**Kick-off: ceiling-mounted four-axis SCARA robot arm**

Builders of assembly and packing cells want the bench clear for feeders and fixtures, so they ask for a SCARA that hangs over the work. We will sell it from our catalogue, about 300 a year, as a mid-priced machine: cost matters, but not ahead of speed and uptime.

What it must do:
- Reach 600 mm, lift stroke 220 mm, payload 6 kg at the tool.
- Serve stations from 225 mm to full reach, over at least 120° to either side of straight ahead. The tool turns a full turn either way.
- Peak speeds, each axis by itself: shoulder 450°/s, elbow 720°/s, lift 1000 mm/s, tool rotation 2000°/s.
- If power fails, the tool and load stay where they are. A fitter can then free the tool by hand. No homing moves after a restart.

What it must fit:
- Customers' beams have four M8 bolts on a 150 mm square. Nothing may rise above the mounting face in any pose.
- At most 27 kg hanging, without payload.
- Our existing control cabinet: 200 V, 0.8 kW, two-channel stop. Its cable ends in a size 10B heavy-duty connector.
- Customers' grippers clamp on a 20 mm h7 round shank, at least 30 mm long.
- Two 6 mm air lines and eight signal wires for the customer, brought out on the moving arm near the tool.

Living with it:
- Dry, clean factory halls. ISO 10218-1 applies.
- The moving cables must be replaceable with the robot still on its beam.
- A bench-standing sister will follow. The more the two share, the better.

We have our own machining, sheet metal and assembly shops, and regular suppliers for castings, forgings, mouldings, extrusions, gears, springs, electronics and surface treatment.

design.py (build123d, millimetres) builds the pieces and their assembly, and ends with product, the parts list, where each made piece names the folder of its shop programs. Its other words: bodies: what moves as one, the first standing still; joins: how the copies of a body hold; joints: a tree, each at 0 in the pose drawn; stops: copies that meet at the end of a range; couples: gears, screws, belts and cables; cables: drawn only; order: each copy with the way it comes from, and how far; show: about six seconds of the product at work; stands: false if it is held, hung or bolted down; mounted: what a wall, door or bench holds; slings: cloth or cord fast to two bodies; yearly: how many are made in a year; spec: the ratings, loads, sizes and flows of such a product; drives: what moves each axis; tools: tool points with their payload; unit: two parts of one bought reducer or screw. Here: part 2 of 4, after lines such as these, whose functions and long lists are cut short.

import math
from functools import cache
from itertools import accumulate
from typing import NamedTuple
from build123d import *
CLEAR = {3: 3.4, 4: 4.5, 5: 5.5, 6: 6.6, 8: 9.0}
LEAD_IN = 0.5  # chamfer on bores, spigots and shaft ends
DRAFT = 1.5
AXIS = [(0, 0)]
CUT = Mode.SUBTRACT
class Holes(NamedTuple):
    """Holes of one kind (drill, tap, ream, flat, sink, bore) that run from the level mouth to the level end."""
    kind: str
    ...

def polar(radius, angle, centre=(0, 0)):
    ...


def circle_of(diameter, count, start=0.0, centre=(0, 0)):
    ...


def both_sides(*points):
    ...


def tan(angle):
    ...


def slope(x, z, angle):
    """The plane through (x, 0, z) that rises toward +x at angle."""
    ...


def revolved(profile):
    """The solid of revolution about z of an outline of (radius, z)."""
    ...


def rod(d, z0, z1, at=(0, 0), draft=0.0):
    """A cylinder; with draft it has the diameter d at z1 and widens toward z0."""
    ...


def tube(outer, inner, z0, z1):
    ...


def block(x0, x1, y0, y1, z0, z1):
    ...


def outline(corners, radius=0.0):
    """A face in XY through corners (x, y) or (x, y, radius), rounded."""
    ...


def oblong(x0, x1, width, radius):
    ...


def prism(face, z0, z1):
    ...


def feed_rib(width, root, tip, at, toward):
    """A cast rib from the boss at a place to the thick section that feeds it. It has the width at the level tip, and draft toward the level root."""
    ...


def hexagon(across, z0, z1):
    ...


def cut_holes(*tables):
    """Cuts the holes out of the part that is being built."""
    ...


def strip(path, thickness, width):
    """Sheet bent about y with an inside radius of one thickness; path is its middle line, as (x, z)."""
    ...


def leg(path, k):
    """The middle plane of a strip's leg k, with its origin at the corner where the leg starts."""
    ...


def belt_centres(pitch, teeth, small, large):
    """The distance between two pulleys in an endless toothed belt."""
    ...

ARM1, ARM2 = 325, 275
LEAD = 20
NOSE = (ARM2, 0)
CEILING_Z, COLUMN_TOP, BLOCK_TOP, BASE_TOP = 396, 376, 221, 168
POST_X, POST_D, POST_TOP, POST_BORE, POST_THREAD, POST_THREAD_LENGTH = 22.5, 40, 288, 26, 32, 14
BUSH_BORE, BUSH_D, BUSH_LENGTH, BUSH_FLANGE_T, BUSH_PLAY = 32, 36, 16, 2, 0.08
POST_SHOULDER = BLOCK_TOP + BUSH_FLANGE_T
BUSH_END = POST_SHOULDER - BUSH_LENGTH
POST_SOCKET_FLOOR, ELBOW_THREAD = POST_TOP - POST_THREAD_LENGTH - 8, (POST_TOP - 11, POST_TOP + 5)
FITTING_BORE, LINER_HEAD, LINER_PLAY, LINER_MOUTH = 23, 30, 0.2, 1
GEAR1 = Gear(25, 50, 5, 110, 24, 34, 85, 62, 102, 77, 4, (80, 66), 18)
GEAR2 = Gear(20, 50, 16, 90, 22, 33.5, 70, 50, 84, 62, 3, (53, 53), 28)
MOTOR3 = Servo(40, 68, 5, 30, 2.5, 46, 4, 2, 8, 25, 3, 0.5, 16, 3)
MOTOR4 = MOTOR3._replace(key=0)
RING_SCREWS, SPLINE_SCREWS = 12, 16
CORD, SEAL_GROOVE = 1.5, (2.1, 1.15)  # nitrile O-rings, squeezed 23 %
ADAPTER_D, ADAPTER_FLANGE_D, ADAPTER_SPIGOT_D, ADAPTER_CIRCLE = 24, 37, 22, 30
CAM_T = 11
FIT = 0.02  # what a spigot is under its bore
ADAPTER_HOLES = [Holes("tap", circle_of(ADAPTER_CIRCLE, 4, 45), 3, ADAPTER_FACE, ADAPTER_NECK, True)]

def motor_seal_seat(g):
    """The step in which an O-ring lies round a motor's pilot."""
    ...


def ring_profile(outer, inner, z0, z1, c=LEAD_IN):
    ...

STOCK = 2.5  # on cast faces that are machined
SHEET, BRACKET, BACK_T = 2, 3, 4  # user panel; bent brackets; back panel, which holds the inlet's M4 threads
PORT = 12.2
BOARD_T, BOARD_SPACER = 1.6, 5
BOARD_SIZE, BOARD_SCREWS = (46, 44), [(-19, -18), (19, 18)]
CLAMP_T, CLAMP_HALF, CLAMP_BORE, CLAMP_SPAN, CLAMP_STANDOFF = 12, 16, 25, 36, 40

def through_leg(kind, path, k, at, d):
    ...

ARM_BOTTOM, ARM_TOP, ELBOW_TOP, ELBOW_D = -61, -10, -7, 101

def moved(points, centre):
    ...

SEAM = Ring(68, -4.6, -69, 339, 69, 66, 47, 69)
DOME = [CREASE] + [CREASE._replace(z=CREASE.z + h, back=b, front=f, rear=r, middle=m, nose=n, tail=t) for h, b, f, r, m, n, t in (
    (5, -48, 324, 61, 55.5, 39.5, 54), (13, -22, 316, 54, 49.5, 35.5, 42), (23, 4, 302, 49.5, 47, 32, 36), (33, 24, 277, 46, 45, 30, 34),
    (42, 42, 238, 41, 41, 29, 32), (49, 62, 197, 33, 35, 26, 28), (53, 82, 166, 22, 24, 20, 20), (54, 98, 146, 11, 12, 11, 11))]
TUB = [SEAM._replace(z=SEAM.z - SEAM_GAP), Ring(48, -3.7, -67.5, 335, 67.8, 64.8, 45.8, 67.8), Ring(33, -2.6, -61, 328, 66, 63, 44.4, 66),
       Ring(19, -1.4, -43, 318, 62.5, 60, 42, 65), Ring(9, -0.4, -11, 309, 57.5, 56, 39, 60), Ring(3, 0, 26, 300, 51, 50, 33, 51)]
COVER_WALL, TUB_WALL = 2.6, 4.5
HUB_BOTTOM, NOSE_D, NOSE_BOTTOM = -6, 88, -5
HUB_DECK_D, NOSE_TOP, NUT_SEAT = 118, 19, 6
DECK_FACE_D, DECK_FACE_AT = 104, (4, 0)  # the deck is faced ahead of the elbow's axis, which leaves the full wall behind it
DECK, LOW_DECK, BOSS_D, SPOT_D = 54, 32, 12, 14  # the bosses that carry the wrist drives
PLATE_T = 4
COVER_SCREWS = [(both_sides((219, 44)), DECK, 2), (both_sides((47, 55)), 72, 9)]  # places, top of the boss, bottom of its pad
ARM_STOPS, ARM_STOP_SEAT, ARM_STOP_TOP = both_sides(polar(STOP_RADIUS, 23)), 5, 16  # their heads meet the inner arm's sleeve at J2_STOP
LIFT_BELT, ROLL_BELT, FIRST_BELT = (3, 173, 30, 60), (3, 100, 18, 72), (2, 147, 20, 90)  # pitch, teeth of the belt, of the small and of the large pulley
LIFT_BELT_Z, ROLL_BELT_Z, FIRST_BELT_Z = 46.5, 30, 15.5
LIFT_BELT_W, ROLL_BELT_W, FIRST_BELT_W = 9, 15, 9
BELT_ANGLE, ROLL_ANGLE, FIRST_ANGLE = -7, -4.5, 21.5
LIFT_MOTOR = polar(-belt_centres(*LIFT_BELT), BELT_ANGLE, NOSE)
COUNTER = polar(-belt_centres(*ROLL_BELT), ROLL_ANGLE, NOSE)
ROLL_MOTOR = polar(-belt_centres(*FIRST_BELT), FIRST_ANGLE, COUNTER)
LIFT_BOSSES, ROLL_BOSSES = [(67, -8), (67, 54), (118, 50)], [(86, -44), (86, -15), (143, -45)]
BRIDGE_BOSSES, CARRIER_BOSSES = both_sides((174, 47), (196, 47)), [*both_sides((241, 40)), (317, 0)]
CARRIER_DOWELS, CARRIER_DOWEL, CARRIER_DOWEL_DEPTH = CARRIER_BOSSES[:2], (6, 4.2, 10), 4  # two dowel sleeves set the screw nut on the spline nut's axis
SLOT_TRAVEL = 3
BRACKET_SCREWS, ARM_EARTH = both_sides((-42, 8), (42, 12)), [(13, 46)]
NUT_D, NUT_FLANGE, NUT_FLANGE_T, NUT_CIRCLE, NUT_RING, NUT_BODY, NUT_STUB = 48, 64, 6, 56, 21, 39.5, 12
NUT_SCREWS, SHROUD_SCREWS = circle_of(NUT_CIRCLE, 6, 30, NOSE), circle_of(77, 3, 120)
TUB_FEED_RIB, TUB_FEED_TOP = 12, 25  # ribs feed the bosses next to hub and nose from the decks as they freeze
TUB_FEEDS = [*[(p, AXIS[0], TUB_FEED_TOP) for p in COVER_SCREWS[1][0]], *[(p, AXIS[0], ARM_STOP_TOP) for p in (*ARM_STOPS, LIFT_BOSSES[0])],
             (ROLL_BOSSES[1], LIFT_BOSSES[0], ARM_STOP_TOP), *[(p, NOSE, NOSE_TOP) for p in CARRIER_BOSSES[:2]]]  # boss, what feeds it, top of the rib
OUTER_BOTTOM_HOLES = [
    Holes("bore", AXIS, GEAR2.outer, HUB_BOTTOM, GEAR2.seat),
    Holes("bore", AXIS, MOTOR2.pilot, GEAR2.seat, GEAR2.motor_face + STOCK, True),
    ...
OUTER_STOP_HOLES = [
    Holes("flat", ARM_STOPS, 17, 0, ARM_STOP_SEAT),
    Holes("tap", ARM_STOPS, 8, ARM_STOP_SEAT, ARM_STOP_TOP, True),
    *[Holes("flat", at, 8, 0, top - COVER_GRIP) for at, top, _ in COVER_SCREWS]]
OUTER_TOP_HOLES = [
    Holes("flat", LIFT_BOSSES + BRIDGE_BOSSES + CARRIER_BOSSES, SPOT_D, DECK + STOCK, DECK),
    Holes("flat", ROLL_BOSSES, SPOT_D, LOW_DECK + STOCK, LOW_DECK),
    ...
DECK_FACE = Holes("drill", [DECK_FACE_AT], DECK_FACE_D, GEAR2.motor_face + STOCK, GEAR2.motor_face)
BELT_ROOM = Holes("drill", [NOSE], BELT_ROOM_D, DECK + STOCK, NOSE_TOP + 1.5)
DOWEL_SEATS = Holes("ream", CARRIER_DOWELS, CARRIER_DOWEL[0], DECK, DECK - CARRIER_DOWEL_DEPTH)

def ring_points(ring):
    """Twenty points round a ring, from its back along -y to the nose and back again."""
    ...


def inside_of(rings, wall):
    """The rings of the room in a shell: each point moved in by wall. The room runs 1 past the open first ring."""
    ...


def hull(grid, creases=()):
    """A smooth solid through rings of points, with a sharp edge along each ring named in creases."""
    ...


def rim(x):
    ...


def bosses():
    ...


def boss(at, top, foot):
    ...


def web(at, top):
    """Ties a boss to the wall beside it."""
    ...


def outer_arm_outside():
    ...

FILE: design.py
@cache
def outer_arm_posts():
    """What stands in the outer arm: the decks over hub and nose, and the bosses with their webs and feed ribs."""
    with BuildPart() as posts:
        add([rod(HUB_DECK_D, 4, GEAR2.motor_face + STOCK, draft=3), rod(NOSE_D - 12, 4, NOSE_TOP, NOSE, 10), *[rod(18, 4, ARM_STOP_TOP, p, 10) for p in ARM_STOPS]])
        add([boss(p, top, 4) for p, top in bosses()] + [web(p, top) for p, top in bosses() if abs(p[1]) > 30 or p[0] > ARM2])
        add([feed_rib(TUB_FEED_RIB, 4, top, at, toward) for at, toward, top in TUB_FEEDS])
    return posts.solids()


@cache
def outer_arm_room():
    with BuildPart() as room:
        add(hull(inside_of(TUB, TUB_WALL)))
        add(outer_arm_posts(), mode=CUT)
    return room.part


@cache
def outer_arm_casting():
    with BuildPart() as arm:
        add(outer_arm_outside())
        add(outer_arm_room(), mode=CUT)
        add([boss(p, top, rim(p[0]) - 2) for p, top in bosses() if top > rim(p[0])])
    return arm.part


def make_outer_arm():
    with BuildPart() as arm:
        add(outer_arm_casting())
        add([rod(ELBOW_D + 4, -20, HUB_BOTTOM), rod(NOSE_D + 4, -20, NOSE_BOTTOM, NOSE)], mode=CUT)
        cut_holes(DECK_FACE._replace(mouth=DECK), motor_seal_seat(GEAR2), *OUTER_BOTTOM_HOLES, *OUTER_STOP_HOLES, *OUTER_TOP_HOLES, BELT_ROOM, DOWEL_SEATS)
    return arm.part


# ---------------------------------------------------------------- cover and what shows through it
SEAT = slope(1, 135, 18)  # top of the conduit's seat plate
USER = slope(140, 148, -14.5)  # top of the user panel
SEAT_T, SEAT_PLATE = 3, [(-64, -13, 40), (-55, -28, 10), (26, -28, 14), (26, 28, 14), (-55, 28, 10), (-64, 13, 40)]
SEAT_SETBACK = 0.8  # off the plate's front edge, which leans toward the upright wall of the cover's window
USER_PANEL = [(-32, -25, 7), (32, -25, 7), (32, 25, 7), (-32, 25, 7)]
USER_AIR, USER_SOCKET, USER_BUTTON, USER_SCREWS = both_sides((-21, 13)), (-1, 0), (20, 0), both_sides((3, 19), (17, 19))
WINDOW_GAP, PANEL_RECESS, PANEL_RECESS_Z = 1, 4.5, 1  # a shallow recess runs round the user panel
SHAFT_HOLE, SHAFT_DISH, SHAFT_DISH_Z = 30, 40, 105
POST_OUTER, INSERT_D, INSERT_LENGTH = 9, 5, 8  # the cover's screw posts


def window(plane, corners, grow, z0, z1):
    """An opening along z round a plate on a slanted plane: grow wider than the plate, from z0 to z1 over it, with draft."""
    rims, flat = [], [(x * plane.x_dir.X, y, r) for x, y, r in corners]
    for z in (z0, z1):
        wire = outline(flat).outer_wire().offset_2d(grow + z * tan(DRAFT))
        rims.append(wire.transform_geometry(Matrix([[1, 0, 0, plane.origin.X], [0, 1, 0, 0], [plane.x_dir.Z / plane.x_dir.X, 0, 1, plane.origin.Z + z]])))
    return Solid.make_loft(rims, ruled=True)


@cache
def cover_outside():
    return hull([ring_points(r) for r in (SEAM, *DOME)], creases=[1])


@cache
def cover_openings():
    r, dish = SHAFT_HOLE / 2, SHAFT_DISH / 2
    shaft = revolved([(0, SHAFT_DISH_Z - 14), (r - 0.4, SHAFT_DISH_Z - 14), (r, SHAFT_DISH_Z), (dish - 2, SHAFT_DISH_Z), (dish, SHAFT_DISH_Z + 2), (dish + 6, SHAFT_DISH_Z + 30), (0, SHAFT_DISH_Z + 30)])
    return [window(SEAT, SEAT_PLATE, WINDOW_GAP, -12, 30), window(USER, USER_PANEL, WINDOW_GAP, -8, 30), window(USER, USER_PANEL, PANEL_RECESS, PANEL_RECESS_Z, 30), shaft.moved(Pos(*NOSE))]


@cache
def cover_room():
    """The room under the cover: its wall follows the skin down to the two plates and round the shaft."""
    dish, floor = SHAFT_DISH / 2 + COVER_WALL, SHAFT_DISH_Z - COVER_WALL
    with BuildPart() as posts:
        for at, top, _ in COVER_SCREWS:
            add([rod(POST_OUTER, 135, top, p, 0.6) for p in at])
            add([revolved([(0, top - 1), (INSERT_D / 2, top - 1), (INSERT_D / 2, top + INSERT_LENGTH), (INSERT_D / 2 - 0.6, top + 60), (0, top + 60)]).moved(Pos(*p)) for p in at], mode=CUT)
    with BuildPart() as room:
        add(hull(inside_of([SEAM, *DOME], COVER_WALL), creases=[1]))
        add([window(SEAT, SEAT_PLATE, WINDOW_GAP + COVER_WALL - 0.4, -SEAT_T + 0.6, 30), window(USER, USER_PANEL, PANEL_RECESS + COVER_WALL - 0.4, PANEL_RECESS_Z - COVER_WALL + 0.2, 30),
             revolved([(0, floor), (dish - 2, floor), (dish, floor + 2), (dish + 6.5, floor + 32), (0, floor + 32)]).moved(Pos(*NOSE)), *posts.solids()], mode=CUT)
    return room.part


def make_cover():
    with BuildPart() as cover:
        add(cover_outside())
        add(cover_openings(), mode=CUT)
        add(cover_room(), mode=CUT)
    return cover.part


SHROUD_FLANGE, SHROUD_CONE, SHROUD_D, SHROUD_BOTTOM, SHROUD_WALL, SHROUD_HOLE = 86, 60, 42, -45, 2.2, 24
SHROUD_WAIST, SHROUD_FLOOR = -20, 3  # the lower buffer lands on its floor
SHROUD_HOLES = [Holes("drill", SHROUD_SCREWS, CLEAR[3], NOSE_BOTTOM, NOSE_BOTTOM - SHROUD_WALL - 1, True)]


def shroud_lines():
    """Outside and inside of the nut's shroud, from the shaft's hole up to the flange."""
    r, cone, w, top = SHROUD_D / 2, SHROUD_CONE / 2, SHROUD_WALL, NOSE_BOTTOM
    outside = [(SHROUD_HOLE / 2, SHROUD_BOTTOM, 0), (r, SHROUD_BOTTOM, 2), (r, SHROUD_WAIST, 9), (cone, top - 7, 2), (cone + 4, top - w - 1, 1), (SHROUD_FLANGE / 2, top - w - 1, 0), (SHROUD_FLANGE / 2, top, 0)]
    inside = [(SHROUD_HOLE / 2, SHROUD_BOTTOM + SHROUD_FLOOR, 0), (r - w, SHROUD_BOTTOM + SHROUD_FLOOR, 0.5), (r - w, SHROUD_WAIST + 1, 10), (cone - 1.6, top - 5.2, 2), (cone + 3, top - 0.6, 0), (cone + 3.5, top, 0)]
    return outside, inside


def make_nut_shroud():
    outside, inside = shroud_lines()
    with BuildPart() as shroud:
        revolve(outline(outside + inside[::-1]).moved(Plane.XZ.location), Axis.Z)
        cut_holes(*SHROUD_HOLES)
    return shroud.part


def under(plane, depth, x):
    """The point (x, z) that lies depth under a slanted plane."""
    return x, plane.origin.Z + ((x - plane.origin.X) * plane.x_dir.Z - depth) / plane.x_dir.X


# sheet brackets in the outer arm
CONDUIT_LEG, CONDUIT_FOOT, CONDUIT_BRACKET_W, GLAND_HOLE = 33, 47, 46, 32.5
FOOT_Z = GEAR2.motor_face + BRACKET / 2
CONDUIT_LAP = 24  # bracket and strut overlap under the gland's nut
CONDUIT_BRACKET = [(-CONDUIT_FOOT, FOOT_Z), (-CONDUIT_LEG, FOOT_Z), *[under(SEAT, SEAT_T + BRACKET / 2, x) for x in (-CONDUIT_LEG, CONDUIT_LAP + 2)]]
CONDUIT_STRUT = [*[under(SEAT, SEAT_T + 1.5 * BRACKET, x) for x in (2 - CONDUIT_LAP, CONDUIT_LEG)], (CONDUIT_LEG, FOOT_Z), (CONDUIT_FOOT, FOOT_Z)]
DRIVER_HOLE = 6  # in the seat plate, over the bracket's two screws
DRIVER_HOLES = [(SEAT.to_local_coords(Vector(x, y, under(SEAT, SEAT_T / 2, x)[1])).X, y) for x, y in BRACKET_SCREWS if x < 0]
CABLE_WINDOW = (12, 52, 34, 5)  # in the strut, down from its top: from, to, width, corner


def gland_hole(path, k):
    return through_leg("drill", path, k, [(leg(path, k).to_local_coords(SEAT.origin).X, 0)], GLAND_HOLE)


CONDUIT_BRACKET_HOLES = [through_leg("drill", CONDUIT_BRACKET, 0, [(x + CONDUIT_FOOT, y) for x, y in BRACKET_SCREWS if x < 0], CLEAR[4]), gland_hole(CONDUIT_BRACKET, 2)]
CONDUIT_STRUT_HOLES = [through_leg("drill", CONDUIT_STRUT, 2, [(x - CONDUIT_LEG, y) for x, y in BRACKET_SCREWS if x > 0], CLEAR[4]), gland_hole(CONDUIT_STRUT, 0)]
BRIDGE_TOP, PANEL_LEG, PANEL_FOOT, PANEL_BRACKET_W, PANEL_GAP, PANEL_SHOULDER = DECK + 6, 168, 138, 48, 21, 55  # forked above the shoulder
PANEL_BRACKET = [(PANEL_FOOT, BRIDGE_TOP + BRACKET / 2), (PANEL_LEG, BRIDGE_TOP + BRACKET / 2), *[under(USER, SHEET + BRACKET / 2, x) for x in (PANEL_LEG, 136)]]
PANEL_FOOT_SCREWS, JUNCTION_Z = both_sides((145, 5.5)), 93
JUNCTION = Plane((PANEL_LEG - BRACKET / 2 - BOARD_SPACER, 0, JUNCTION_Z), x_dir=(0, -1, 0), z_dir=(-1, 0, 0))


def seen_on(plane, source, points):
    return [tuple(plane.to_local_coords(source.from_local_coords(p)))[:2] for p in points]


PANEL_BRACKET_TAPS = [
    through_leg("tap", PANEL_BRACKET, 1, seen_on(leg(PANEL_BRACKET, 1), JUNCTION, BOARD_SCREWS), 3),
    through_leg("tap", PANEL_BRACKET, 2, seen_on(leg(PANEL_BRACKET, 2), USER, USER_SCREWS), 3)]
USER_PANEL_HOLES = [Holes("drill", [*USER_AIR, USER_SOCKET, USER_BUTTON], PORT, 0, -SHEET, True), Holes("drill", USER_SCREWS, CLEAR[3], 0, -SHEET, True)]


def make_seat_plate():
    with BuildPart() as plate:
        add(prism(outline([(x - SEAT_SETBACK if x > 0 else x, y, r) for x, y, r in SEAT_PLATE]), -SEAT_T, 0))
        cut_holes(Holes("drill", AXIS, GLAND_HOLE, 0, -SEAT_T, True), Holes("drill", DRIVER_HOLES, DRIVER_HOLE, 0, -SEAT_T, True))
    return plate.part


def make_user_panel():
    with BuildPart() as panel:
        add(prism(outline(USER_PANEL), -SHEET, 0))
        cut_holes(*USER_PANEL_HOLES)
    return panel.part


def heel():
    """What is left off the conduit bracket's foot, which follows the edge of the deck's face."""
    return oblong(-CONDUIT_FOOT - 1, -CONDUIT_LEG, CONDUIT_BRACKET_W + 2, 0) - Face(Wire.make_circle(DECK_FACE_D / 2 - 1.1)).moved(Pos(*DECK_FACE_AT))


def make_conduit_bracket():
    with BuildPart() as bracket:
        add(strip(CONDUIT_BRACKET, BRACKET, CONDUIT_BRACKET_W))
        add(prism(heel().face(), FOOT_Z - BRACKET, FOOT_Z + BRACKET), mode=CUT)
        cut_holes(*CONDUIT_BRACKET_HOLES)
    return bracket.part


def make_conduit_strut():
    with BuildPart() as strut:
        add(strip(CONDUIT_STRUT, BRACKET, CONDUIT_BRACKET_W))
        add(prism(oblong(*CABLE_WINDOW), -BRACKET, BRACKET).moved(leg(CONDUIT_STRUT, 1).location), mode=CUT)
        cut_holes(*CONDUIT_STRUT_HOLES)
    return strut.part


def make_panel_bracket():
    with BuildPart() as bracket:
        add(strip(PANEL_BRACKET, BRACKET, PANEL_BRACKET_W))
        add(block(100, 200, -PANEL_GAP / 2, PANEL_GAP / 2, PANEL_BRACKET[1][1] + PANEL_SHOULDER, 200), mode=CUT)
        add([prism(slot, BRIDGE_TOP, BRIDGE_TOP + BRACKET) for slot in slots(PANEL_FOOT_SCREWS, 0)], mode=CUT)  # they make up for the bridge's travel
        cut_holes(*PANEL_BRACKET_TAPS)
    return bracket.part


# ---------------------------------------------------------------- wrist drives
# One brake holds the screw nut, at the lift's motor, and one the spline nut, on the countershaft: with either nut free the shaft would wind itself down.
BRAKE_D, BRAKE_T, BRAKE_CIRCLE, BRAKE_SPACER, BRAKE_SQUARE, BRAKE_HUB, ROLL_BRAKE_ANGLE = 48, 17, 42, 15, 14, 9, 160
BRAKE_SCREWS, ROLL_BRAKE_SCREWS = circle_of(BRAKE_CIRCLE, 3, BELT_ANGLE, LIFT_MOTOR), circle_of(BRAKE_CIRCLE, 3, ROLL_BRAKE_ANGLE, COUNTER)
LIFT_PLATE = [(59, -15, 5), (76, -15, 5), (88, 1, 5), (109, 1, 5), (125, 38, 5), (143, 40, 5), (143, 57, 5), (59, 61, 5)]
GROMMET_AT, GROMMET_HOLE, GROMMET = (134, 49), 8, (11, 9, 2.8, 2)  # it holds the brake's lead 11 outside the belt's loop; flange, barb, bore, height of flange and barb
ROLL_PLATE = [(78, -51, 5), (151, -51, 5), (151, -38, 5), (136, -5.5, 5), (78, -5.5, 5)]
MOTOR_PLATES = {"lift": (LIFT_PLATE, LIFT_MOTOR, LIFT_BOSSES, BELT_ANGLE), "roll": (ROLL_PLATE, ROLL_MOTOR, ROLL_BOSSES, FIRST_ANGLE)}
MOTOR_PLATE_HOLES = {
    "lift": [Holes("drill", [GROMMET_AT], GROMMET_HOLE, PLATE_T, 0, True), Holes("tap", MOTOR3.holes(LIFT_MOTOR), 4, PLATE_T, 0, True), Holes("tap", BRAKE_SCREWS, 3, PLATE_T, 0, True)],
    "roll": [Holes("tap", MOTOR4.holes(ROLL_MOTOR), 4, PLATE_T, 0, True)]}


def slots(points, angle):
    """Slots for M4 screws, along which a piece is set."""
    with BuildSketch() as sketch:
        with Locations(*points):
            SlotCenterToCenter(SLOT_TRAVEL, CLEAR[4], rotation=angle)
    return sketch.faces()


def motor_plate_outline(drive):
    corners, motor, bosses, angle = MOTOR_PLATES[drive]
    return outline(corners).cut(*slots(bosses, angle), Face(Wire.make_circle(MOTOR3.pilot / 2 + 0.1)).moved(Pos(*motor))).face()


def motor_plate(drive):
    with BuildPart() as plate:
        add(prism(motor_plate_outline(drive), 0, PLATE_T))
        cut_holes(*MOTOR_PLATE_HOLES[drive])
    return plate.part


def make_lift_motor_plate():
    return motor_plate("lift")


def make_roll_motor_plate():
    return motor_plate("roll")


BEARING_BORE, BEARING_D, BEARING_W = 10, 22, 6  # 6900
BARREL_D, BARREL_BOTTOM, BARREL_LIP, LIP_BORE = 28, 40, 2, 19
BRIDGE = [(166, -53, 5), (204, -53, 5), (204, -30, 6), (222, -12, 8), (222, 20, 8), (204, 38, 6), (204, 53, 5), (166, 53, 5), (166, 25, 6), (140, 25, 4), (140, -13, 4), (166, -13, 6)]
BRIDGE_HOLES = [
    Holes("bore", [COUNTER], BEARING_D, BRIDGE_TOP, BARREL_BOTTOM + BARREL_LIP),
    Holes("drill", [COUNTER], LIP_BORE, BARREL_BOTTOM + BARREL_LIP, BARREL_BOTTOM, True),
    Holes("tap", ROLL_BRAKE_SCREWS, 3, BRIDGE_TOP, DECK, True),  # the brake also keeps the bearings down
    Holes("tap", PANEL_FOOT_SCREWS, 4, BRIDGE_TOP, DECK, True)]
CARRIER_TOP, CARRIER_BORE, SCREW_NUT_SEAT = DECK + 8, 44, DECK + 6
CARRIER = [(234, -46, 6), (247, -44.5, 10), (295, -31, 25), (323, -6, 8), (323, 6, 8), (295, 31, 25), (247, 44.5, 10), (234, 46, 6)]
CARRIER_HOLES = [
    Holes("bore", [NOSE], NUT_FLANGE, CARRIER_TOP, SCREW_NUT_SEAT),
    Holes("bore", [NOSE], CARRIER_BORE, SCREW_NUT_SEAT, DECK, True),
    Holes("tap", NUT_SCREWS, 4, SCREW_NUT_SEAT, DECK, True),
    Holes("ream", CARRIER_DOWELS, CARRIER_DOWEL[0], CARRIER_TOP, DECK, True),
    Holes("drill", CARRIER_BOSSES[2:], CLEAR[4], CARRIER_TOP, DECK, True)]


def make_countershaft_bridge():
    with BuildPart() as bridge:
        add([prism(outline(BRIDGE), DECK, BRIDGE_TOP), rod(BARREL_D, BARREL_BOTTOM, DECK, COUNTER)])
        add([prism(slot, DECK, BRIDGE_TOP) for slot in slots(BRIDGE_BOSSES, ROLL_ANGLE)], mode=CUT)
        cut_holes(*BRIDGE_HOLES)
    return bridge.part


def make_nut_carrier():
    with BuildPart() as carrier:
        add(prism(outline(CARRIER), DECK, CARRIER_TOP))
        cut_holes(*CARRIER_HOLES)
    return carrier.part


# An M8 nut at 12 N m clamps wheel and pinion face to face against the collar with 7.5 kN. Friction then carries 8.5 N m without play, where the roll's peak asks 3; the key backs it.
COUNTER_D, COUNTER_COLLAR, COUNTER_BOTTOM, COUNTER_SHOULDER = 8, 13, 9, 39
COUNTER_NUT, COUNTER_NUT_SEAT, COUNTER_THREAD_END, WHEEL_RECESS = (13, 4), 13.5, 15, 22
COUNTER_KEY, COUNTER_KEY_Z, COUNTER_KEYWAY = 3, (13.6, 33.6), 1.6  # DIN 6885 B, 3 x 3 x 20: its square end bears in the whole of the wheel's hub
LOWER_BEARING = BARREL_BOTTOM + BARREL_LIP
END_FLOAT = 0.05
COUNTER_STEP, SPACER_LENGTH, SHIM = BRIDGE_TOP + END_FLOAT, BRIDGE_TOP - LOWER_BEARING - 2 * BEARING_W, (14, COUNTER_D, 1)
ROLL_HUB_Z, HUB_KEY_LENGTH = COUNTER_STEP + SHIM[2], 8
COUNTER_TOP, HUB_KEY_Z = ROLL_HUB_Z + BRAKE_HUB - 0.5, ROLL_HUB_Z + 0.25
COUNTER_KEYWAYS = [(COUNTER_KEY_Z[0] - COUNTER_KEY / 2, COUNTER_KEY_Z[1] + COUNTER_KEY / 2), (HUB_KEY_Z, COUNTER_TOP + COUNTER_KEY)]
COUNTER_HOLES = [Holes("tap", AXIS, 3, COUNTER_TOP, COUNTER_TOP - 8.5)]
KEEPER_D, KEEPER_T = 13, 2


def key_shape(width, z0, z1, x0, x1):
    """A round-ended parallel key along z, from x0 to x1 off the shaft's axis."""
    with BuildSketch(Plane.YZ.offset(x0)) as sketch:
        with Locations((0, (z0 + z1) / 2)):
            SlotOverall(z1 - z0, width, rotation=90)
    return Solid.extrude(sketch.sketch.face(), (x1 - x0, 0, 0))


def make_countershaft():
    low, collar, high, c = (COUNTER_D - FIT) / 2, COUNTER_COLLAR / 2, BEARING_BORE / 2, LEAD_IN
    with BuildPart() as shaft:
        add(revolved([(0, COUNTER_BOTTOM), (low - 0.8, COUNTER_BOTTOM), (low, COUNTER_BOTTOM + 0.8), (low, COUNTER_SHOULDER), (collar, COUNTER_SHOULDER), (collar, LOWER_BEARING), (high, LOWER_BEARING),
                      (high, COUNTER_STEP - 0.3), (high - 0.3, COUNTER_STEP), (low, COUNTER_STEP), (low, COUNTER_TOP - c), (low - c, COUNTER_TOP), (0, COUNTER_TOP)]))
        add([key_shape(COUNTER_KEY, *span, COUNTER_D / 2 - COUNTER_KEYWAY, COUNTER_D) for span in COUNTER_KEYWAYS], mode=CUT)
        cut_holes(*COUNTER_HOLES)
    return shaft.part


OUTER_SPACER = (BEARING_D - 0.1, LIP_BORE)


def make_outer_spacer():
    with BuildPart() as spacer:
        add(revolved(ring_profile(*OUTER_SPACER, 0, SPACER_LENGTH, 0.2)))
    return spacer.part


@cache
def make_keeper():
    with BuildPart() as keeper:
        add(tube(KEEPER_D, CLEAR[3], 0, KEEPER_T))
    return keeper.part


class NutPulley(NamedTuple):
    """A cup pulley on the end of a rotary nut; z = 0 is the nut's end face, and the web lies above it."""
    teeth: int
    web: float
    rim: tuple
    circle: float
    belt_angle: float

    @property
    def outer(self):
        return self.teeth * 3 / math.pi - 2 * TOOTH[3][0]

    @property
    def holes(self):
        return [Holes("drill", circle_of(self.circle, 4, 45), CLEAR[4], self.web, 0, True)]


PULLEY_BORE = 22
GT3_DEPTH, GT3_BOTTOM, GT3_FLANK, GT3_OFFSET, GT3_TIP = 1.14, 0.85, 1.52, 0.61, 0.25  # the groove for GT3 3M belts: depth, radii of bottom and flank, the flank's centre, tip radius
SPLINE_NUT_TOP, SPLINE_NUT_LENGTH = NUT_SEAT - NUT_FLANGE_T + NUT_RING + NUT_STUB, 59
SCREW_NUT_BOTTOM, SCREW_NUT_LENGTH = SCREW_NUT_SEAT - NUT_STUB, 45
ROLL_PULLEY, LIFT_PULLEY = NutPulley(ROLL_BELT[3], 5, (-11, 5), 30, ROLL_ANGLE), NutPulley(LIFT_BELT[3], 4, (-4, 7), 31, BELT_ANGLE)
PULLEY_DISH = 46


@cache
def pulley_section(pulley):
    """The section of the toothed bar from which a pulley is cut."""
    r, tilt = pulley.outer / 2, math.degrees(math.asin(GT3_OFFSET / (GT3_FLANK - GT3_BOTTOM)))
    centre = (r - GT3_DEPTH + GT3_BOTTOM, 0)
    foot, flank = polar(GT3_BOTTOM, 180 - tilt, centre), polar(GT3_FLANK - GT3_BOTTOM, -tilt, centre)
    mouth = polar(GT3_FLANK, 80, flank)
    with BuildSketch() as groove:
        with BuildLine():
            ThreePointArc(*both_sides(foot)[:1], (r - GT3_DEPTH, 0), foot)
            for points in zip(both_sides(foot), both_sides(polar(GT3_FLANK, 90, flank)), both_sides(mouth)):
                ThreePointArc(*points)
            Line(*both_sides(mouth))
        make_face()
    with BuildSketch() as section:
        Circle(r)
        with PolarLocations(0, pulley.teeth, 180 / pulley.teeth):
            add(groove.sketch, mode=CUT)
        fillet([v for v in section.vertices() if math.hypot(v.X, v.Y) > r - 0.01 and abs(v.Y) > 0.01], GT3_TIP)
    return section.sketch.face()


def nut_pulley(pulley):
    low, high = pulley.rim
    with BuildPart() as part:
        add(prism(pulley_section(pulley), low, high))
        cut_holes(Holes("bore", AXIS, NUT_BODY, low, 0), Holes("drill", AXIS, PULLEY_BORE, 0, pulley.web, True), *pulley.holes)
        if high > pulley.web:
            add(rod(PULLEY_DISH, pulley.web, high), mode=CUT)
    return part.part


def make_roll_pulley():
    return nut_pulley(ROLL_PULLEY)


def make_lift_pulley():
    return nut_pulley(LIFT_PULLEY)


# ---------------------------------------------------------------- shaft and its collars
SHAFT_D, SHAFT_BORE, SHAFT_TOP, SHAFT_END = 20, 14, 269, -199
SCREW_FROM, SCREW_TURNS, GROOVE, GROOVE_DEPTH, SPLINE_GROOVES = -148, 20, 3.4, 1.2, (0, 120, 240)
COLLAR_D, COLLAR_T, COLLAR_EDGE, COLLAR_SLIT, COLLAR_SCREW, COLLAR_SEAT = 39, 10, 1.5, 1.5, 14, 5.5
RING_WIRE, RING_GAP, RING_Z = 2, 4, SHAFT_TOP - 3.5  # a snap ring DIN 7993 A20 lies in the upper collar, and bears the shaft if it lands there
LOWER_COLLAR, BUFFER_D, BUFFER_T = -163, 28, 4
ACROSS = Plane((0, 0, COLLAR_T / 2), x_dir=(-1, 0, 0), z_dir=(0, 1, 0))
COLLAR_HOLES = [
    Holes("flat", [(COLLAR_SCREW, 0)], 7.5, COLLAR_D / 2, COLLAR_SEAT, False, ACROSS),
    Holes("drill", [(COLLAR_SCREW, 0)], CLEAR[4], COLLAR_SEAT, 0, False, ACROSS),
    Holes("tap", [(COLLAR_SCREW, 0)], 4, 0, -16, True, ACROSS)]


STOP_TOP, STOP_BORE, STOP_SKIRT, STOP_ROOM = 98, 22, 5, 41  # the cup over the screw nut
STOP_CONE_D, STOP_CONE_Z, STOP_FILLET = 44, 93.5, 2  # its roof falls with the cover's nose, and is rounded into the wall inside
LANDING = (BUFFER_D, 21, 10)  # the thick buffer on the cup, on which the upper collar's buffer lands
STOP_SEAT, NUT_TOP = SCREW_NUT_SEAT + NUT_RING, SCREW_NUT_BOTTOM + SCREW_NUT_LENGTH
LIFT_RANGE = [STOP_TOP + LANDING[2] - (SHAFT_TOP - COLLAR_T - BUFFER_T), SHROUD_BOTTOM - (LOWER_COLLAR + COLLAR_T + BUFFER_T)]  # from buffer to buffer; the controller uses 220 of it


def stop_cup_lines():
    """Outside and inside of the stop cup, from its top down to the skirt, which retaining compound holds on the nut's bearing."""
    skirt, neck, foot, c = NUT_D / 2 + 2 * FIT, BUFFER_D / 2, STOP_SEAT - STOP_SKIRT, LEAD_IN
    outside = [(neck + c, STOP_TOP), (STOP_CONE_D / 2, STOP_CONE_Z), (skirt + 2, STOP_SEAT + 2), (skirt + 2, foot)]
    inside = [(STOP_BORE / 2, STOP_TOP), (STOP_BORE / 2, NUT_TOP + 1), (STOP_ROOM / 2 - 2, NUT_TOP + 1, STOP_FILLET), (STOP_ROOM / 2, STOP_SEAT), (skirt, STOP_SEAT), (skirt, foot + c), (skirt + c, foot)]
    return outside, inside


def make_stop_cup():
    outside, inside = stop_cup_lines()
    with BuildPart() as cup:
        revolve(outline(outside + inside[::-1]).moved(Plane.XZ.location), Axis.Z)
    return cup.part


@cache
def make_stop_collar():
    r, bore, e = COLLAR_D / 2, SHAFT_D / 2 + FIT / 2, COLLAR_EDGE
    seat, floor = (SHAFT_D + RING_WIRE) / 2 + 0.1, COLLAR_T - (SHAFT_TOP - RING_Z) - RING_WIRE / 2
    with BuildPart() as collar:
        revolve(outline([(bore, LEAD_IN), (bore + LEAD_IN, 0), (r, 0, e), (r, COLLAR_T, e), (seat + LEAD_IN, COLLAR_T), (seat, COLLAR_T - LEAD_IN), (seat, floor), (bore, floor)]).moved(Plane.XZ.location), Axis.Z)
        add(block(-r, 0, -COLLAR_SLIT / 2, COLLAR_SLIT / 2, 0, COLLAR_T), mode=CUT)
        cut_holes(*COLLAR_HOLES)
    return collar.part


# ---------------------------------------------------------------- bought parts
HEADS = {"ISO4762": {3: (5.5, 3, 2.5), 4: (7, 4, 3), 5: (8.5, 5, 4), 6: (10, 6, 5), 8: (13, 8, 6), 10: (16, 10, 8)}, "ISO7380": {3: (5.7, 1.65, 2), 4: (7.6, 2.2, 2.5)}, "ISO10642": {4: (8.96, 2.48, 2.5)}, "ISO4026": {4: (4, 0, 2)}}

WASHER = {4: (9, 4.3, 0.8), 8: (16, 8.4, 1.6)}  # ISO 7089
HEAVY_WASHER = (12, 4.3, 1.6)  # DIN 7349; it bridges the carrier's dowel holes
SPRING_WASHER = (9, 4.3, 1)  # DIN 6796, pressed flat from 1.3 high

@cache
def make_screw(standard, d, length):
    head, high, key = HEADS[standard][d]
    r, h, c = d / 2, head / 2, 0.12 * d
    top = {"ISO4762": [(r, 0), (h, 0), (h, 0.9 * high), (0.9 * h, high), (0, high)], "ISO7380": [(r, 0), (h, 0), (h, 0.15 * high), (0.85 * h, 0.55 * high), (0.42 * h, high), (0, high)],
           "ISO10642": [(r, -high), (h, 0), (0, 0)], "ISO4026": [(r, 0), (0, 0)]}[standard]
    with BuildPart() as screw:
        add(revolved([(0, -length), (r - c, -length), (r, c - length), *top]))
        add(hexagon(key, top[-1][1] - 0.45 * d, top[-1][1]), mode=CUT)
    return screw.part


@cache
def make_sleeve(outer, inner, length):
    with BuildPart() as sleeve:
        add(tube(outer, inner, 0, length))
    return sleeve.part


@cache
def make_insert():
    with BuildPart() as insert:
        add(tube(INSERT_D, 4, -INSERT_LENGTH, 0))
    return insert.part


@cache
def make_dowel(d, length):
    r, c = d / 2, min(LEAD_IN, d / 10)
    with BuildPart() as dowel:
        add(revolved([(0, 0), (r - c, 0), (r, c), (r, length - c), (r - c, length), (0, length)]))
    return dowel.part


@cache
def make_key(width, length):
    with BuildPart() as key:
        add(key_shape(width, 0, length, 0, width))
    return key.part


@cache
def make_o_ring(bore):
    with BuildPart() as ring:
        Torus((bore + CORD) / 2, CORD / 2)
    return ring.part


TERMINAL_T, TERMINAL_END, TERMINAL_BARREL, EARTH_WIRE = 0.8, 15, 4, 2.5


@cache
def make_earth_terminal():
    """Its barrel points along +x."""
    barrel = Location((0, 0, TERMINAL_BARREL / 2), (0, 90, 0))
    with BuildPart() as terminal:
        add([rod(8, 0, TERMINAL_T), block(0, 8, -1.5, 1.5, 0, TERMINAL_T), rod(TERMINAL_BARREL - 0.1, 7, TERMINAL_END).moved(barrel)])
        add(rod(WASHER[4][1], 0, TERMINAL_T), mode=CUT)
    return terminal.part


@cache
def make_panel_nut(d, across, high):
    with BuildPart() as nut:
        add(hexagon(across, -high, 0))
        add(rod(d, -high, 0), mode=CUT)
    return nut.part


ENCODER_T, PLUG = 18, (12, 12)  # plugs: out from the side, high
KEY_DEPTH = {5: 3, 3: 1.8}


def motor_plugs(m):
    """Where the power and the encoder cable leave a motor's plugs."""
    return [(m.side / 2 + PLUG[0], 0, z) for z in (m.length - ENCODER_T - 12, m.length - ENCODER_T / 2)]


def motor_plug(m, k):
    x, _, z = motor_plugs(m)[k]
    half, high = m.side / 8, PLUG[1] / 2
    return [block(m.side / 2 - 1, x - 7, -half, half, z - high, z + high), block(x - 7, x, 1 - half, half - 1, z - high + 1, z + high - 1)]


def motor_side(m, corner):
    h = m.side / 2
    return outline([p for a in (0, 90, 180, 270) for p in (tuple(Vector(h, s * (h - corner)).rotate(Axis.Z, a))[:2] for s in (-1, 1))])


@cache
def make_motor_stator(m):
    top, journal, drum = m.length - ENCODER_T, m.shaft / 2 + 1.55, m.side / 4 + 0.5
    with BuildPart() as stator:
        add([prism(motor_side(m, m.side / 20), 0, m.flange), prism(motor_side(m, m.side / 4), m.flange, top), rod(m.pilot - FIT, -m.pilot_length, 0), *motor_plug(m, 0)])
        add(revolved([(0, -m.pilot_length), (journal, -m.pilot_length), (journal, 10), (drum, 10), (drum, top - 8), (journal, top - 8), (journal, top), (0, top)]), mode=CUT)
        add([rod(HEADS["ISO4762"][m.screw][0] + 1.5, m.flange, top, p) for p in m.holes()], mode=CUT)
        cut_holes(Holes("drill", m.holes(), CLEAR[m.screw], m.flange, 0, True))
    return stator.part


@cache
def make_motor_encoder(m):
    top = m.length - ENCODER_T
    with BuildPart() as encoder:
        add([prism(motor_side(m, m.side / 4), top, m.length), *motor_plug(m, 1)])
        add([rod(m.side / 2, top, m.length - 6), *[rod(HEADS["ISO4762"][m.screw][0] + 1.5, top, m.length, p) for p in m.holes()]], mode=CUT)
    return encoder.part


@cache
def make_motor_rotor(m):
    r, journal, drum, top, end = m.shaft / 2 - FIT / 2, m.shaft / 2 + 1.5, m.side / 4, m.length - ENCODER_T, -m.shaft_length
    with BuildPart() as rotor:
        add(revolved([(0, end), (r - LEAD_IN, end), (r, end + LEAD_IN), (r, m.shoulder), (journal, m.shoulder), (journal, 10.05), (drum, 10.05), (drum, top - 8.05), (journal, top - 8.05), (journal, top + 6), (drum - 2, top + 6), (drum - 2, top + 8), (0, top + 8)]))
        if m.key:
            add([key_shape(m.key, end + m.key_start, end + m.key_start + m.key_length, m.shaft / 2 - KEY_DEPTH[m.key], m.shaft), rod(m.end_screw, end, end + 2.5 * m.end_screw + 1)], mode=CUT)
        else:
            add(block(m.shaft / 2 - 0.5, m.shaft, -m.shaft, m.shaft, end, m.shoulder - 2), mode=CUT)
    return rotor.part


BRIM = 3


def seal_groove(bore, z0, z1):
    return tube(bore + CORD + SEAL_GROOVE[0], bore + CORD - SEAL_GROOVE[0], z0, z1)


def ring_holes(g):
    return circle_of(g.ring_circle, RING_SCREWS, 15 if g is GEAR1 else 0)


def race(g, play):
    """The crossed roller bearing's raceway, from the bottom up."""
    r, z = g.spline / 2 + 2.5 - play, -(g.ring + BRIM) / 2
    return [(r, z - 4), (r + 2, z - 2), (r + 2, z + 2), (r, z + 4)]


def make_flexspline(g):
    r, outer = g.bore / 2, (g.outer - FIT) / 2
    with BuildPart() as hat:
        add(revolved([(r, 0), (r, 2 - g.length), (r + 0.6, 2 - g.length), (r + 0.6, -BRIM), (outer, -BRIM), (outer, -LEAD_IN), (outer - LEAD_IN, 0)]))
        add(seal_groove(g.seals[0], -SEAL_GROOVE[1], 0), mode=CUT)
        cut_holes(Holes("drill", ring_holes(g), g.screw + 0.5, 0, -BRIM, True))
    return hat.part


def make_output_bearing(g):
    inner, outer = race(g, 0)[0][0], (g.outer - FIT) / 2
    with BuildPart() as ring:
        add(revolved([(inner, -g.ring), *race(g, 0), (inner, -BRIM), (outer, -BRIM), (outer, -g.ring)]))
        cut_holes(Holes("drill", ring_holes(g), g.screw + 0.5, -BRIM, -g.ring, True))
    return ring.part


def make_circular_spline(g):
    teeth, spigot, outer = g.bore / 2 + 0.7, (g.spline - FIT) / 2, race(g, 0.05)[0][0]
    with BuildPart() as spline:
        add(revolved([(teeth, -g.length), (spigot - LEAD_IN, -g.length), (spigot, LEAD_IN - g.length), (spigot, -g.ring), (outer, -g.ring), *race(g, 0.05), (outer, -BRIM - 1), (teeth + 2, -BRIM - 1), (teeth + 2, -g.ring), (teeth, -g.ring)]))
        add([rod(g.screw, -g.length, 10 - g.length, p) for p in circle_of(g.spline_circle, SPLINE_SCREWS)], mode=CUT)
    return spline.part


def make_wave_generator(g):
    """Hub, cam and thin ball bearing; z = 0 is the face that meets the adapter.
    The hub drives the cam through an Oldham coupling, which takes up the 0.1 that the fits from motor to reducer may add up to"""
    r, bore = g.bore / 2 - 0.05, ADAPTER_SPIGOT_D / 2
    with BuildPart() as cam:
        add(revolved([(bore, -CAM_T), (r - 5, -CAM_T), (r - 5, 2 - CAM_T), (r, 2 - CAM_T), (r, -1), (r - 5, -1), (r - 5, 0), (bore, 0)]))
        add([tube(ADAPTER_FLANGE_D + 2, ADAPTER_FLANGE_D + 1, z, z + CAM_T / 3) for z in (-CAM_T, -CAM_T / 3)], mode=CUT)  # the coupling's play
        cut_holes(Holes("drill", ADAPTER_HOLES[0].at, CLEAR[3], 0, -CAM_T, True))
    return cam.part


def spline_rails(play, z0, z1):
    return [rod(GROOVE - 2 * play, z0, z1, polar(SHAFT_D / 2 + GROOVE / 2 - GROOVE_DEPTH + 0.3, a)) for a in SPLINE_GROOVES]


def make_spline_shaft():
    """Ball screw spline shaft, 20 x 20, right hand; its end takes a tool's clamp on 20 h7 and a flat."""
    r, screw_to = SHAFT_D / 2, SCREW_FROM + SCREW_TURNS * LEAD
    path = Edge.make_helix(LEAD, LEAD / 2, r + GROOVE / 2 - GROOVE_DEPTH)
    groove = Solid.sweep(Face(Wire.make_circle(GROOVE / 2, Plane(path @ 0, z_dir=path % 0))), Wire([path]), is_frenet=True)
    turn = rod(SHAFT_D, 0, LEAD).rotate(Axis.Z, 60)
    for k in range(-1, 3):
        turn = turn.cut(groove.moved(Location((0, 0, k * LEAD / 2 - LEAD / 4), (0, 0, 180 * k - 45))))
    turn = turn.cut(*spline_rails(0, -1, LEAD + 1))
    ends = [revolved([(0, SHAFT_END), (r - 1, SHAFT_END), (r, SHAFT_END + 1), (r, SCREW_FROM), (0, SCREW_FROM)]).cut(block(-5, 5, r - 1, r + 1, SHAFT_END + 10, SHAFT_END + 20)), rod(SHAFT_D, screw_to, SHAFT_TOP)]
    ends[1] = ends[1].cut(Solid.make_torus(r + 0.1, RING_WIRE / 2 + 0.1).moved(Pos(0, 0, RING_Z)))
    ends = [end.cut(*spline_rails(0, SHAFT_END - 1, SHAFT_TOP + 1)).solid() for end in ends]
    with BuildPart() as shaft:
        add(ends[0].fuse(*[turn.solid().moved(Pos(0, 0, SCREW_FROM + k * LEAD)) for k in range(SCREW_TURNS)], ends[1], glue=True), clean=False)
        add(rod(SHAFT_BORE, SHAFT_END, SHAFT_TOP), mode=CUT, clean=False)
    return shaft.part


def make_snap_ring():
    with BuildPart() as ring:
        Torus(SHAFT_D / 2, RING_WIRE / 2)
        add(block(0, SHAFT_D, -RING_GAP / 2, RING_GAP / 2, -RING_WIRE, RING_WIRE), mode=CUT)
    return ring.part


@cache
def make_nut_bearing():
    """The flanged outer ring in which a rotary nut turns; z = 0 is the flange's free face."""
    inner, r, flange = NUT_BODY / 2 + 0.05, (NUT_D - FIT) / 2, (NUT_FLANGE - FIT) / 2
    with BuildPart() as ring:
        add(revolved([(inner, 0), (flange, 0), (flange, NUT_FLANGE_T), (r, NUT_FLANGE_T), (r, NUT_RING - LEAD_IN), (r - LEAD_IN, NUT_RING), (inner, NUT_RING), (inner, NUT_RING - 4), (inner + 1.5, NUT_RING - 5.5), (inner + 1.5, 5.5), (inner, 4)]))
        cut_holes(Holes("drill", moved(NUT_SCREWS, (-ARM2, 0)), CLEAR[4], NUT_FLANGE_T, 0, True))
    return ring.part


def nut_threads(pulley, way):
    return circle_of(pulley.circle, 4, 45 + pulley.belt_angle + way * 180 / pulley.teeth)


def rotary_nut(length, pulley, way):
    """z = 0 is the end that takes the pulley; the nut reaches from there along way."""
    r, bore, a, b = (NUT_BODY - FIT) / 2, SHAFT_D / 2 + 0.05, NUT_STUB, NUT_STUB + NUT_RING
    shape = [(bore, 0), (r - LEAD_IN, 0), (r, LEAD_IN), (r, a + 4), (r + 1.5, a + 5.5), (r + 1.5, b - 5.5), (r, b - 4), (r, b + 2), (17.5, b + 2), (17.5, length), (bore, length)]
    return revolved([(x, way * z) for x, z in shape]).cut(*[rod(4, 0, way * 8, p) for p in nut_threads(pulley, 1)])


def make_screw_nut():
    with BuildPart() as nut:
        add(rotary_nut(SCREW_NUT_LENGTH, LIFT_PULLEY, 1))
    return nut.part


def make_spline_nut():
    with BuildPart() as nut:
        add([rotary_nut(SPLINE_NUT_LENGTH, ROLL_PULLEY, -1), *spline_rails(0.04, 4 - SPLINE_NUT_LENGTH, -10)])
    return nut.part


TOOTH = {3: (0.38, 0.8, [(0.3, 1.08), (0.72, 0.74), (0.91, 0.15), (1.1, 0)]), 2: (0.25, 0.38, [(0.25, 0.72), (0.48, 0.5), (0.6, 0)])}  # by pitch: land, back, half a tooth


def make_belt(belt, width):
    """The small pulley turns at the origin, the large one along +x, with a tooth of the belt behind it."""
    pitch, teeth, small, large = belt
    land, back, half = TOOTH[pitch]
    c, r1, r2 = belt_centres(*belt), small * pitch / math.tau, large * pitch / math.tau
    wrap = math.pi / 2 + math.asin((r2 - r1) / c)
    run = c * math.sin(wrap)

    def at(s, h):
        s = (s + pitch * teeth / 2) % (pitch * teeth) - pitch * teeth / 2
        side, s = math.copysign(1, s), abs(s)
        on_large, straight = min(s, r2 * wrap), min(max(s - r2 * wrap, 0), run)
        a = on_large / r2 + (s - on_large - straight) / r1
        f = straight / run
        radius = r2 + (r1 - r2) * f + h
        return Vector(c * (1 - f) + radius * math.cos(a), side * radius * math.sin(a))

    inside = [at(k * pitch + u, -land - depth) for k in range(teeth) for u, depth in [(-u, v) for u, v in half[::-1]] + half]
    a, b, end = r2 * wrap, r2 * wrap + run, pitch * teeth / 2
    outside = Wire([Edge.make_three_point_arc(at(-a, back), at(0, back), at(a, back)), Edge.make_line(at(a, back), at(b, back)), Edge.make_three_point_arc(at(b, back), at(end, back), at(-b, back)), Edge.make_line(at(-b, back), at(-a, back))])
    with BuildPart() as part:
        add(prism(Face(outside, [Wire.make_polygon(inside)]), -width / 2, width / 2), clean=False)
    return part.part


def toothed(pitch, teeth, groove_at, z0, z1):
    """The toothed rim of a bought pulley, with a groove toward the angle groove_at."""
    land, _, half = TOOTH[pitch]
    r = teeth * pitch / math.tau - land
    groove = [(u + FIT, v + 0.05 * bool(v)) for u, v in half]
    return prism(outline([polar(r - v, groove_at + 360 * k / teeth + math.degrees(u / (r - v))) for k in range(teeth) for u, v in [(-u, v) for u, v in groove[::-1]] + groove]), z0, z1)


def small_pulley(belt, angle, z, face):
    pitch, teeth, small, _ = belt
    flange = small * pitch / math.pi + 3.5
    return [toothed(pitch, small, angle + 180 + (teeth % 2) * 180 / small, z - face / 2, z + face / 2), rod(flange, z - face / 2 - 1, z - face / 2), rod(flange, z + face / 2, z + face / 2 + 1)]


def keyed_bore(z0, z1):
    return [rod(MOTOR3.shaft, z0, z1), block(0, MOTOR3.shaft / 2 + 1.5, -MOTOR3.key / 2, MOTOR3.key / 2, z0, z1)]


LIFT_FACE, ROLL_FACE = DECK + PLATE_T, LOW_DECK + PLATE_T  # the motors' flanges
BRAKE_TOP, LIFT_HUB_Z = DECK - BRAKE_SPACER, LIFT_BELT_Z - LIFT_BELT_W / 2 - 2 - BRAKE_HUB
BRAKE_PLUG, BRAKE_PLUG_Z, BRAKE_DISC = 22, -12, (-5, -2)  # from the brake's first screw and its mounting face
SET_SCREW_Z, SET_HUB = FIRST_BELT_Z + 10, 16
WHEEL_Z = (FIRST_BELT_Z - 5.5, FIRST_BELT_Z + 5.5)


def make_lift_motor_pulley():
    with BuildPart() as pulley:
        add([*small_pulley(LIFT_BELT, BELT_ANGLE, LIFT_BELT_Z, LIFT_BELT_W + 2), rod(14, LIFT_BELT_Z, LIFT_FACE + MOTOR3.shoulder)])
        add(keyed_bore(0, LIFT_FACE), mode=CUT)
    return pulley.part


def make_roll_motor_pulley():
    with BuildPart() as pulley:
        add([*small_pulley(FIRST_BELT, FIRST_ANGLE, FIRST_BELT_Z, FIRST_BELT_W + 1), rod(SET_HUB, FIRST_BELT_Z + 6, SET_SCREW_Z + 3.5)])
        add([rod(MOTOR4.shaft, 0, ROLL_FACE), *[rod(4, 0, SET_HUB).moved(Location((0, 0, SET_SCREW_Z), (0, 0, a)) * Rot(0, 90, 0)) for a in (0, -90)]], mode=CUT)
    return pulley.part


def make_counter_pinion():
    with BuildPart() as pulley:
        add(small_pulley(ROLL_BELT, ROLL_ANGLE, ROLL_BELT_Z, ROLL_BELT_W + 1))
        add(keyed_bore(0, DECK), mode=CUT)
    return pulley.part


def make_counter_key():
    floor = COUNTER_D / 2 - COUNTER_KEYWAY
    with BuildPart() as key:
        add(block(floor, floor + COUNTER_KEY, -COUNTER_KEY / 2, COUNTER_KEY / 2, *COUNTER_KEY_Z))
    return key.part


def make_counter_nut():
    across, high = COUNTER_NUT
    with BuildPart() as nut:
        add(hexagon(across, 0, high))
        add(rod(COUNTER_D, 0, high), mode=CUT)
    return nut.part


def make_counter_wheel():
    with BuildPart() as pulley:
        add(toothed(FIRST_BELT[0], FIRST_BELT[3], FIRST_ANGLE, *WHEEL_Z))
        add([*keyed_bore(0, DECK), rod(WHEEL_RECESS, WHEEL_Z[0], COUNTER_NUT_SEAT)], mode=CUT)
    return pulley.part


@cache
def make_brake_body():
    """It hangs under its mounting face, z = 0."""
    with BuildPart() as brake:
        add([tube(BRAKE_D, LIP_BORE, -BRAKE_T, 0), block(BRAKE_D / 2 - 2, BRAKE_D / 2 + 5, -4, 4, BRAKE_PLUG_Z - 3, BRAKE_PLUG_Z + 3).rotate(Axis.Z, BRAKE_PLUG)])
        add(rod(34, BRAKE_DISC[0] - 0.05, BRAKE_DISC[1] + 0.05), mode=CUT)
        cut_holes(Holes("drill", circle_of(BRAKE_CIRCLE, 3), CLEAR[3], 0, -BRAKE_T, True))
    return brake.part


def make_grommet():
    flange, barb, bore, lip = GROMMET
    with BuildPart() as grommet:
        add([tube(flange, bore, PLATE_T, PLATE_T + lip), tube(GROMMET_HOLE, bore, 0, PLATE_T), revolved([(bore / 2, 0), (barb / 2, 0), (GROMMET_HOLE / 2 - LEAD_IN, -lip), (bore / 2, -lip)])])
    return grommet.part


def hub_square(play=0.0):
    """A corner lies over the keyway."""
    return outline(circle_of((BRAKE_SQUARE + play) * math.sqrt(2), 4), 2)


@cache
def make_brake_disc():
    with BuildPart() as disc:
        add(rod(33, *BRAKE_DISC))
        add(prism(hub_square(0.1), *BRAKE_DISC), mode=CUT)
    return disc.part


@cache
def make_brake_hub():
    with BuildPart() as hub:
        add(prism(hub_square(), 0, BRAKE_HUB))
        add(keyed_bore(0, BRAKE_HUB), mode=CUT)
    return hub.part


# conduit, nominal width 29, and its M32 fittings
CONDUIT_D, CONDUIT_ROOT, CONDUIT_BORE, CONDUIT_PITCH = 34.5, 31.5, 28.5, 6.5
ELBOW_TUBE, ELBOW_BEND, ELBOW_Z, SLEEVE_D, LIP_D = 29.5, 34, 332, 40, 43
SLEEVE_FROM, SLEEVE_TO, GRIP = 39, 85, 20  # out from the post's axis
GLAND_LENGTH, GLAND_THREAD, GLAND_FLANGE = 44, 14, 7
CABLE_GRIP, LANES, LANE_D = (CLAMP_BORE, GLAND_THREAD), [*AXIS, *circle_of(15, 6, 30), (9.8, 0)], (5, 5, 6, 6, 5, 7, 5, EARTH_WIRE)  # the rubber plugs in gland and clamp; where the lines lie, and their sizes
LIFT_LANE, USER_LANE, AIR_LANE, SECOND_AIR_LANE, ROLL_LANE, TRUNK_LANE, ELBOW_LANE, EARTH_LANE = range(8)
LOCKNUT = (36, 5)
# 365 lie free between the sockets. They are 310 apart at most, with shoulder and elbow at opposite ends, and the conduit then needs no bend under R 105.
CONDUIT_LEADS, CONDUIT_BOW = (109, 104), [(162, -118, 419), (404, -89, 278)]  # the slack bows out to the side


def make_post_bush():
    with BuildPart() as bush:
        add([tube(BUSH_D + 2 * FIT, BUSH_BORE, BUSH_END, BLOCK_TOP), tube(POST_D, BUSH_BORE, BLOCK_TOP, POST_SHOULDER)])
    return bush.part


@cache
def make_standoff():
    with BuildPart() as standoff:
        add(hexagon(7, 0, CLAMP_STANDOFF))
        add(rod(4, 0, CLAMP_STANDOFF), mode=CUT)
    return standoff.part


MOTOR_PLUG = (10, 24)  # side and length


@cache
def make_motor_plug():
    """Plug and socket, mated, along -z."""
    side, length = MOTOR_PLUG
    with BuildPart() as plug:
        add([block(-side / 2, side / 2, -side / 2, side / 2, -0.6 * length, 0), block(1 - side / 2, side / 2 - 1, 1 - side / 2, side / 2 - 1, -length, 0)])
        add(block(-side / 2 - 2, 0, -1.5, 1.5, -0.9 * length, -0.4 * length))  # the latch
        add(rod(5, -length, 0), mode=CUT)
    return plug.part


def conduit_sleeve(start, end, edge):
    """The socket that grips the conduit, along z."""
    bore, socket, r, lip = FITTING_BORE / 2, CONDUIT_D / 2, SLEEVE_D / 2, LIP_D / 2
    return revolved([(bore, start), (r - edge, start), (r, start + edge), (r, end - 9), (lip, end - 8), (lip, end - 1), (lip - 1, end), (socket, end), (socket, end - GRIP), (bore, end - GRIP)])


def make_swivel_elbow():
    bore, r, start = FITTING_BORE / 2, ELBOW_TUBE / 2, ELBOW_Z - ELBOW_BEND
    along = Location((0, 0, ELBOW_Z), (0, 90, 0))
    with BuildPart() as elbow:
        add([tube(POST_THREAD, FITTING_BORE, *ELBOW_THREAD), tube(ELBOW_TUBE, FITTING_BORE, ELBOW_THREAD[1], start)])
        add(Solid.revolve(Face(Wire.make_circle(r), [Wire.make_circle(bore)]).moved(Pos(0, 0, start)), 90, Axis((ELBOW_BEND, 0, start), (0, 1, 0))))
        add([tube(ELBOW_TUBE, FITTING_BORE, ELBOW_BEND, SLEEVE_FROM).moved(along), conduit_sleeve(SLEEVE_FROM, SLEEVE_TO, 3).moved(along)])
        add(block(SLEEVE_FROM + 8, SLEEVE_TO - 10, -6, 6, ELBOW_Z + SLEEVE_D / 2 - 2, ELBOW_Z + LIP_D / 2))  # the latch
    return elbow.part


def gland_spigot(play):
    """The beaded spigot on which the gland's socket turns."""
    z, r = GLAND_FLANGE, 14 + play
    return revolved([(FITTING_BORE / 2, z), (r, z), (r, z + 4 - play), (r + 1, z + 4 - play), (r + 1, z + 8 + play), (r, z + 8 + play), (r, z + 12 + play), (FITTING_BORE / 2, z + 12 + play)])


def make_gland_nipple():
    with BuildPart() as nipple:
        add([tube(POST_THREAD, CABLE_GRIP[0], -GLAND_THREAD, 0), tube(SLEEVE_D - 1, FITTING_BORE, 0, GLAND_FLANGE), gland_spigot(0)])
    return nipple.part


def make_gland_socket():
    with BuildPart() as socket:
        add(conduit_sleeve(GLAND_FLANGE + 0.1, GLAND_LENGTH, LEAD_IN))
        add(gland_spigot(0.1), mode=CUT)
    return socket.part


def make_gland_nut():
    """Its lip keeps the cable grip in."""
    across, thread = LOCKNUT
    with BuildPart() as nut:
        add(hexagon(across, -thread - 2, 0))
        add([rod(POST_THREAD, -thread - 0.2, 0), rod(FITTING_BORE + 1, -thread - 2, 0)], mode=CUT)
    return nut.part


@cache
def make_cable_grip():
    d, length = CABLE_GRIP
    with BuildPart() as grip:
        add(rod(d + 1.4, -length, 0))
        add([rod(hole, -length, 0, (-u, v)) for hole, (u, v) in zip(LANE_D, LANES)], mode=CUT)
    return grip.part


def conduit_path():
    """From the bottom of the elbow's socket to the bottom of the gland's, in the bracket's coordinates."""
    start, end = Vector(POST_X + SLEEVE_TO, 0, ELBOW_Z), SEAT.from_local_coords((0, 0, GLAND_LENGTH)) + Vector(ARM1, 0, 0)
    along, down = Vector(1, 0, 0), -SEAT.z_dir
    return Wire([Edge.make_line(start - along * GRIP, start), Edge.make_bezier(start, start + along * CONDUIT_LEADS[0], *CONDUIT_BOW, end - down * CONDUIT_LEADS[1], end), Edge.make_line(end, end + down * GRIP)])


def conduit_section(path, f):
    """The plane square to the conduit at the share f of its length: x points into the arch, y sideways."""
    way = path % f
    return Plane(path @ f, x_dir=Vector(0, 1, 0).cross(way), z_dir=way)


def make_conduit():
    path = conduit_path()
    ribs = round(path.length / CONDUIT_PITCH)
    hoop = lambda f, d: Wire.make_circle(d / 2, conduit_section(path, f))
    shape = [((k + f) / ribs, d) for k in range(ribs) for f, d in ((0, CONDUIT_D), (0.5, CONDUIT_D), (0.62, CONDUIT_ROOT), (0.88, CONDUIT_ROOT))] + [(1, CONDUIT_D)]
    outside, inside = [hoop(f, d) for f, d in shape], [hoop(k / ribs, CONDUIT_BORE) for k in range(ribs + 1)]
    skins = [f for hoops in (outside, inside) for f in Shell.make_loft(hoops, ruled=True).faces()]
    with BuildPart() as conduit:
        add(Solid(Shell(skins + [Face(outside[k], [inside[k]]) for k in (0, -1)])).fix(), clean=False)
    return conduit.part


# panel fittings: z = 0 is the panel's face
PORT_THREAD, PORT_NUT = 12, (14, 3)
AIR_DEPTH, SOCKET_DEPTH, BUTTON_DEPTH = 12, 12, 16


@cache
def make_air_fitting():
    with BuildPart() as fitting:
        add([hexagon(14, 0, 6), revolved([(0, -AIR_DEPTH), (6, -AIR_DEPTH), (6, 9), (4, 9), (4, 11), (5.5, 11), (5.5, 13), (0, 13)])])
        add(rod(6.1, -AIR_DEPTH, 13), mode=CUT)
    return fitting.part


@cache
def make_user_socket():
    with BuildPart() as socket:
        add(revolved([(0, -SOCKET_DEPTH), (6, -SOCKET_DEPTH), (6, 0), (7.5, 0), (7.5, 3), (6.5, 3), (6.5, 10), (5, 10), (5, 8), (0, 8)]))
        add([rod(1, 3, 8, p) for p in circle_of(6, 8)], mode=CUT)
    return socket.part


def make_release_button():
    with BuildPart() as button:
        add(revolved([(0, -BUTTON_DEPTH), (5, -BUTTON_DEPTH), (5, -9), (6, -9), (6, 0), (7.8, 0), (7.8, 7), (0, 7)]))
    return button.part
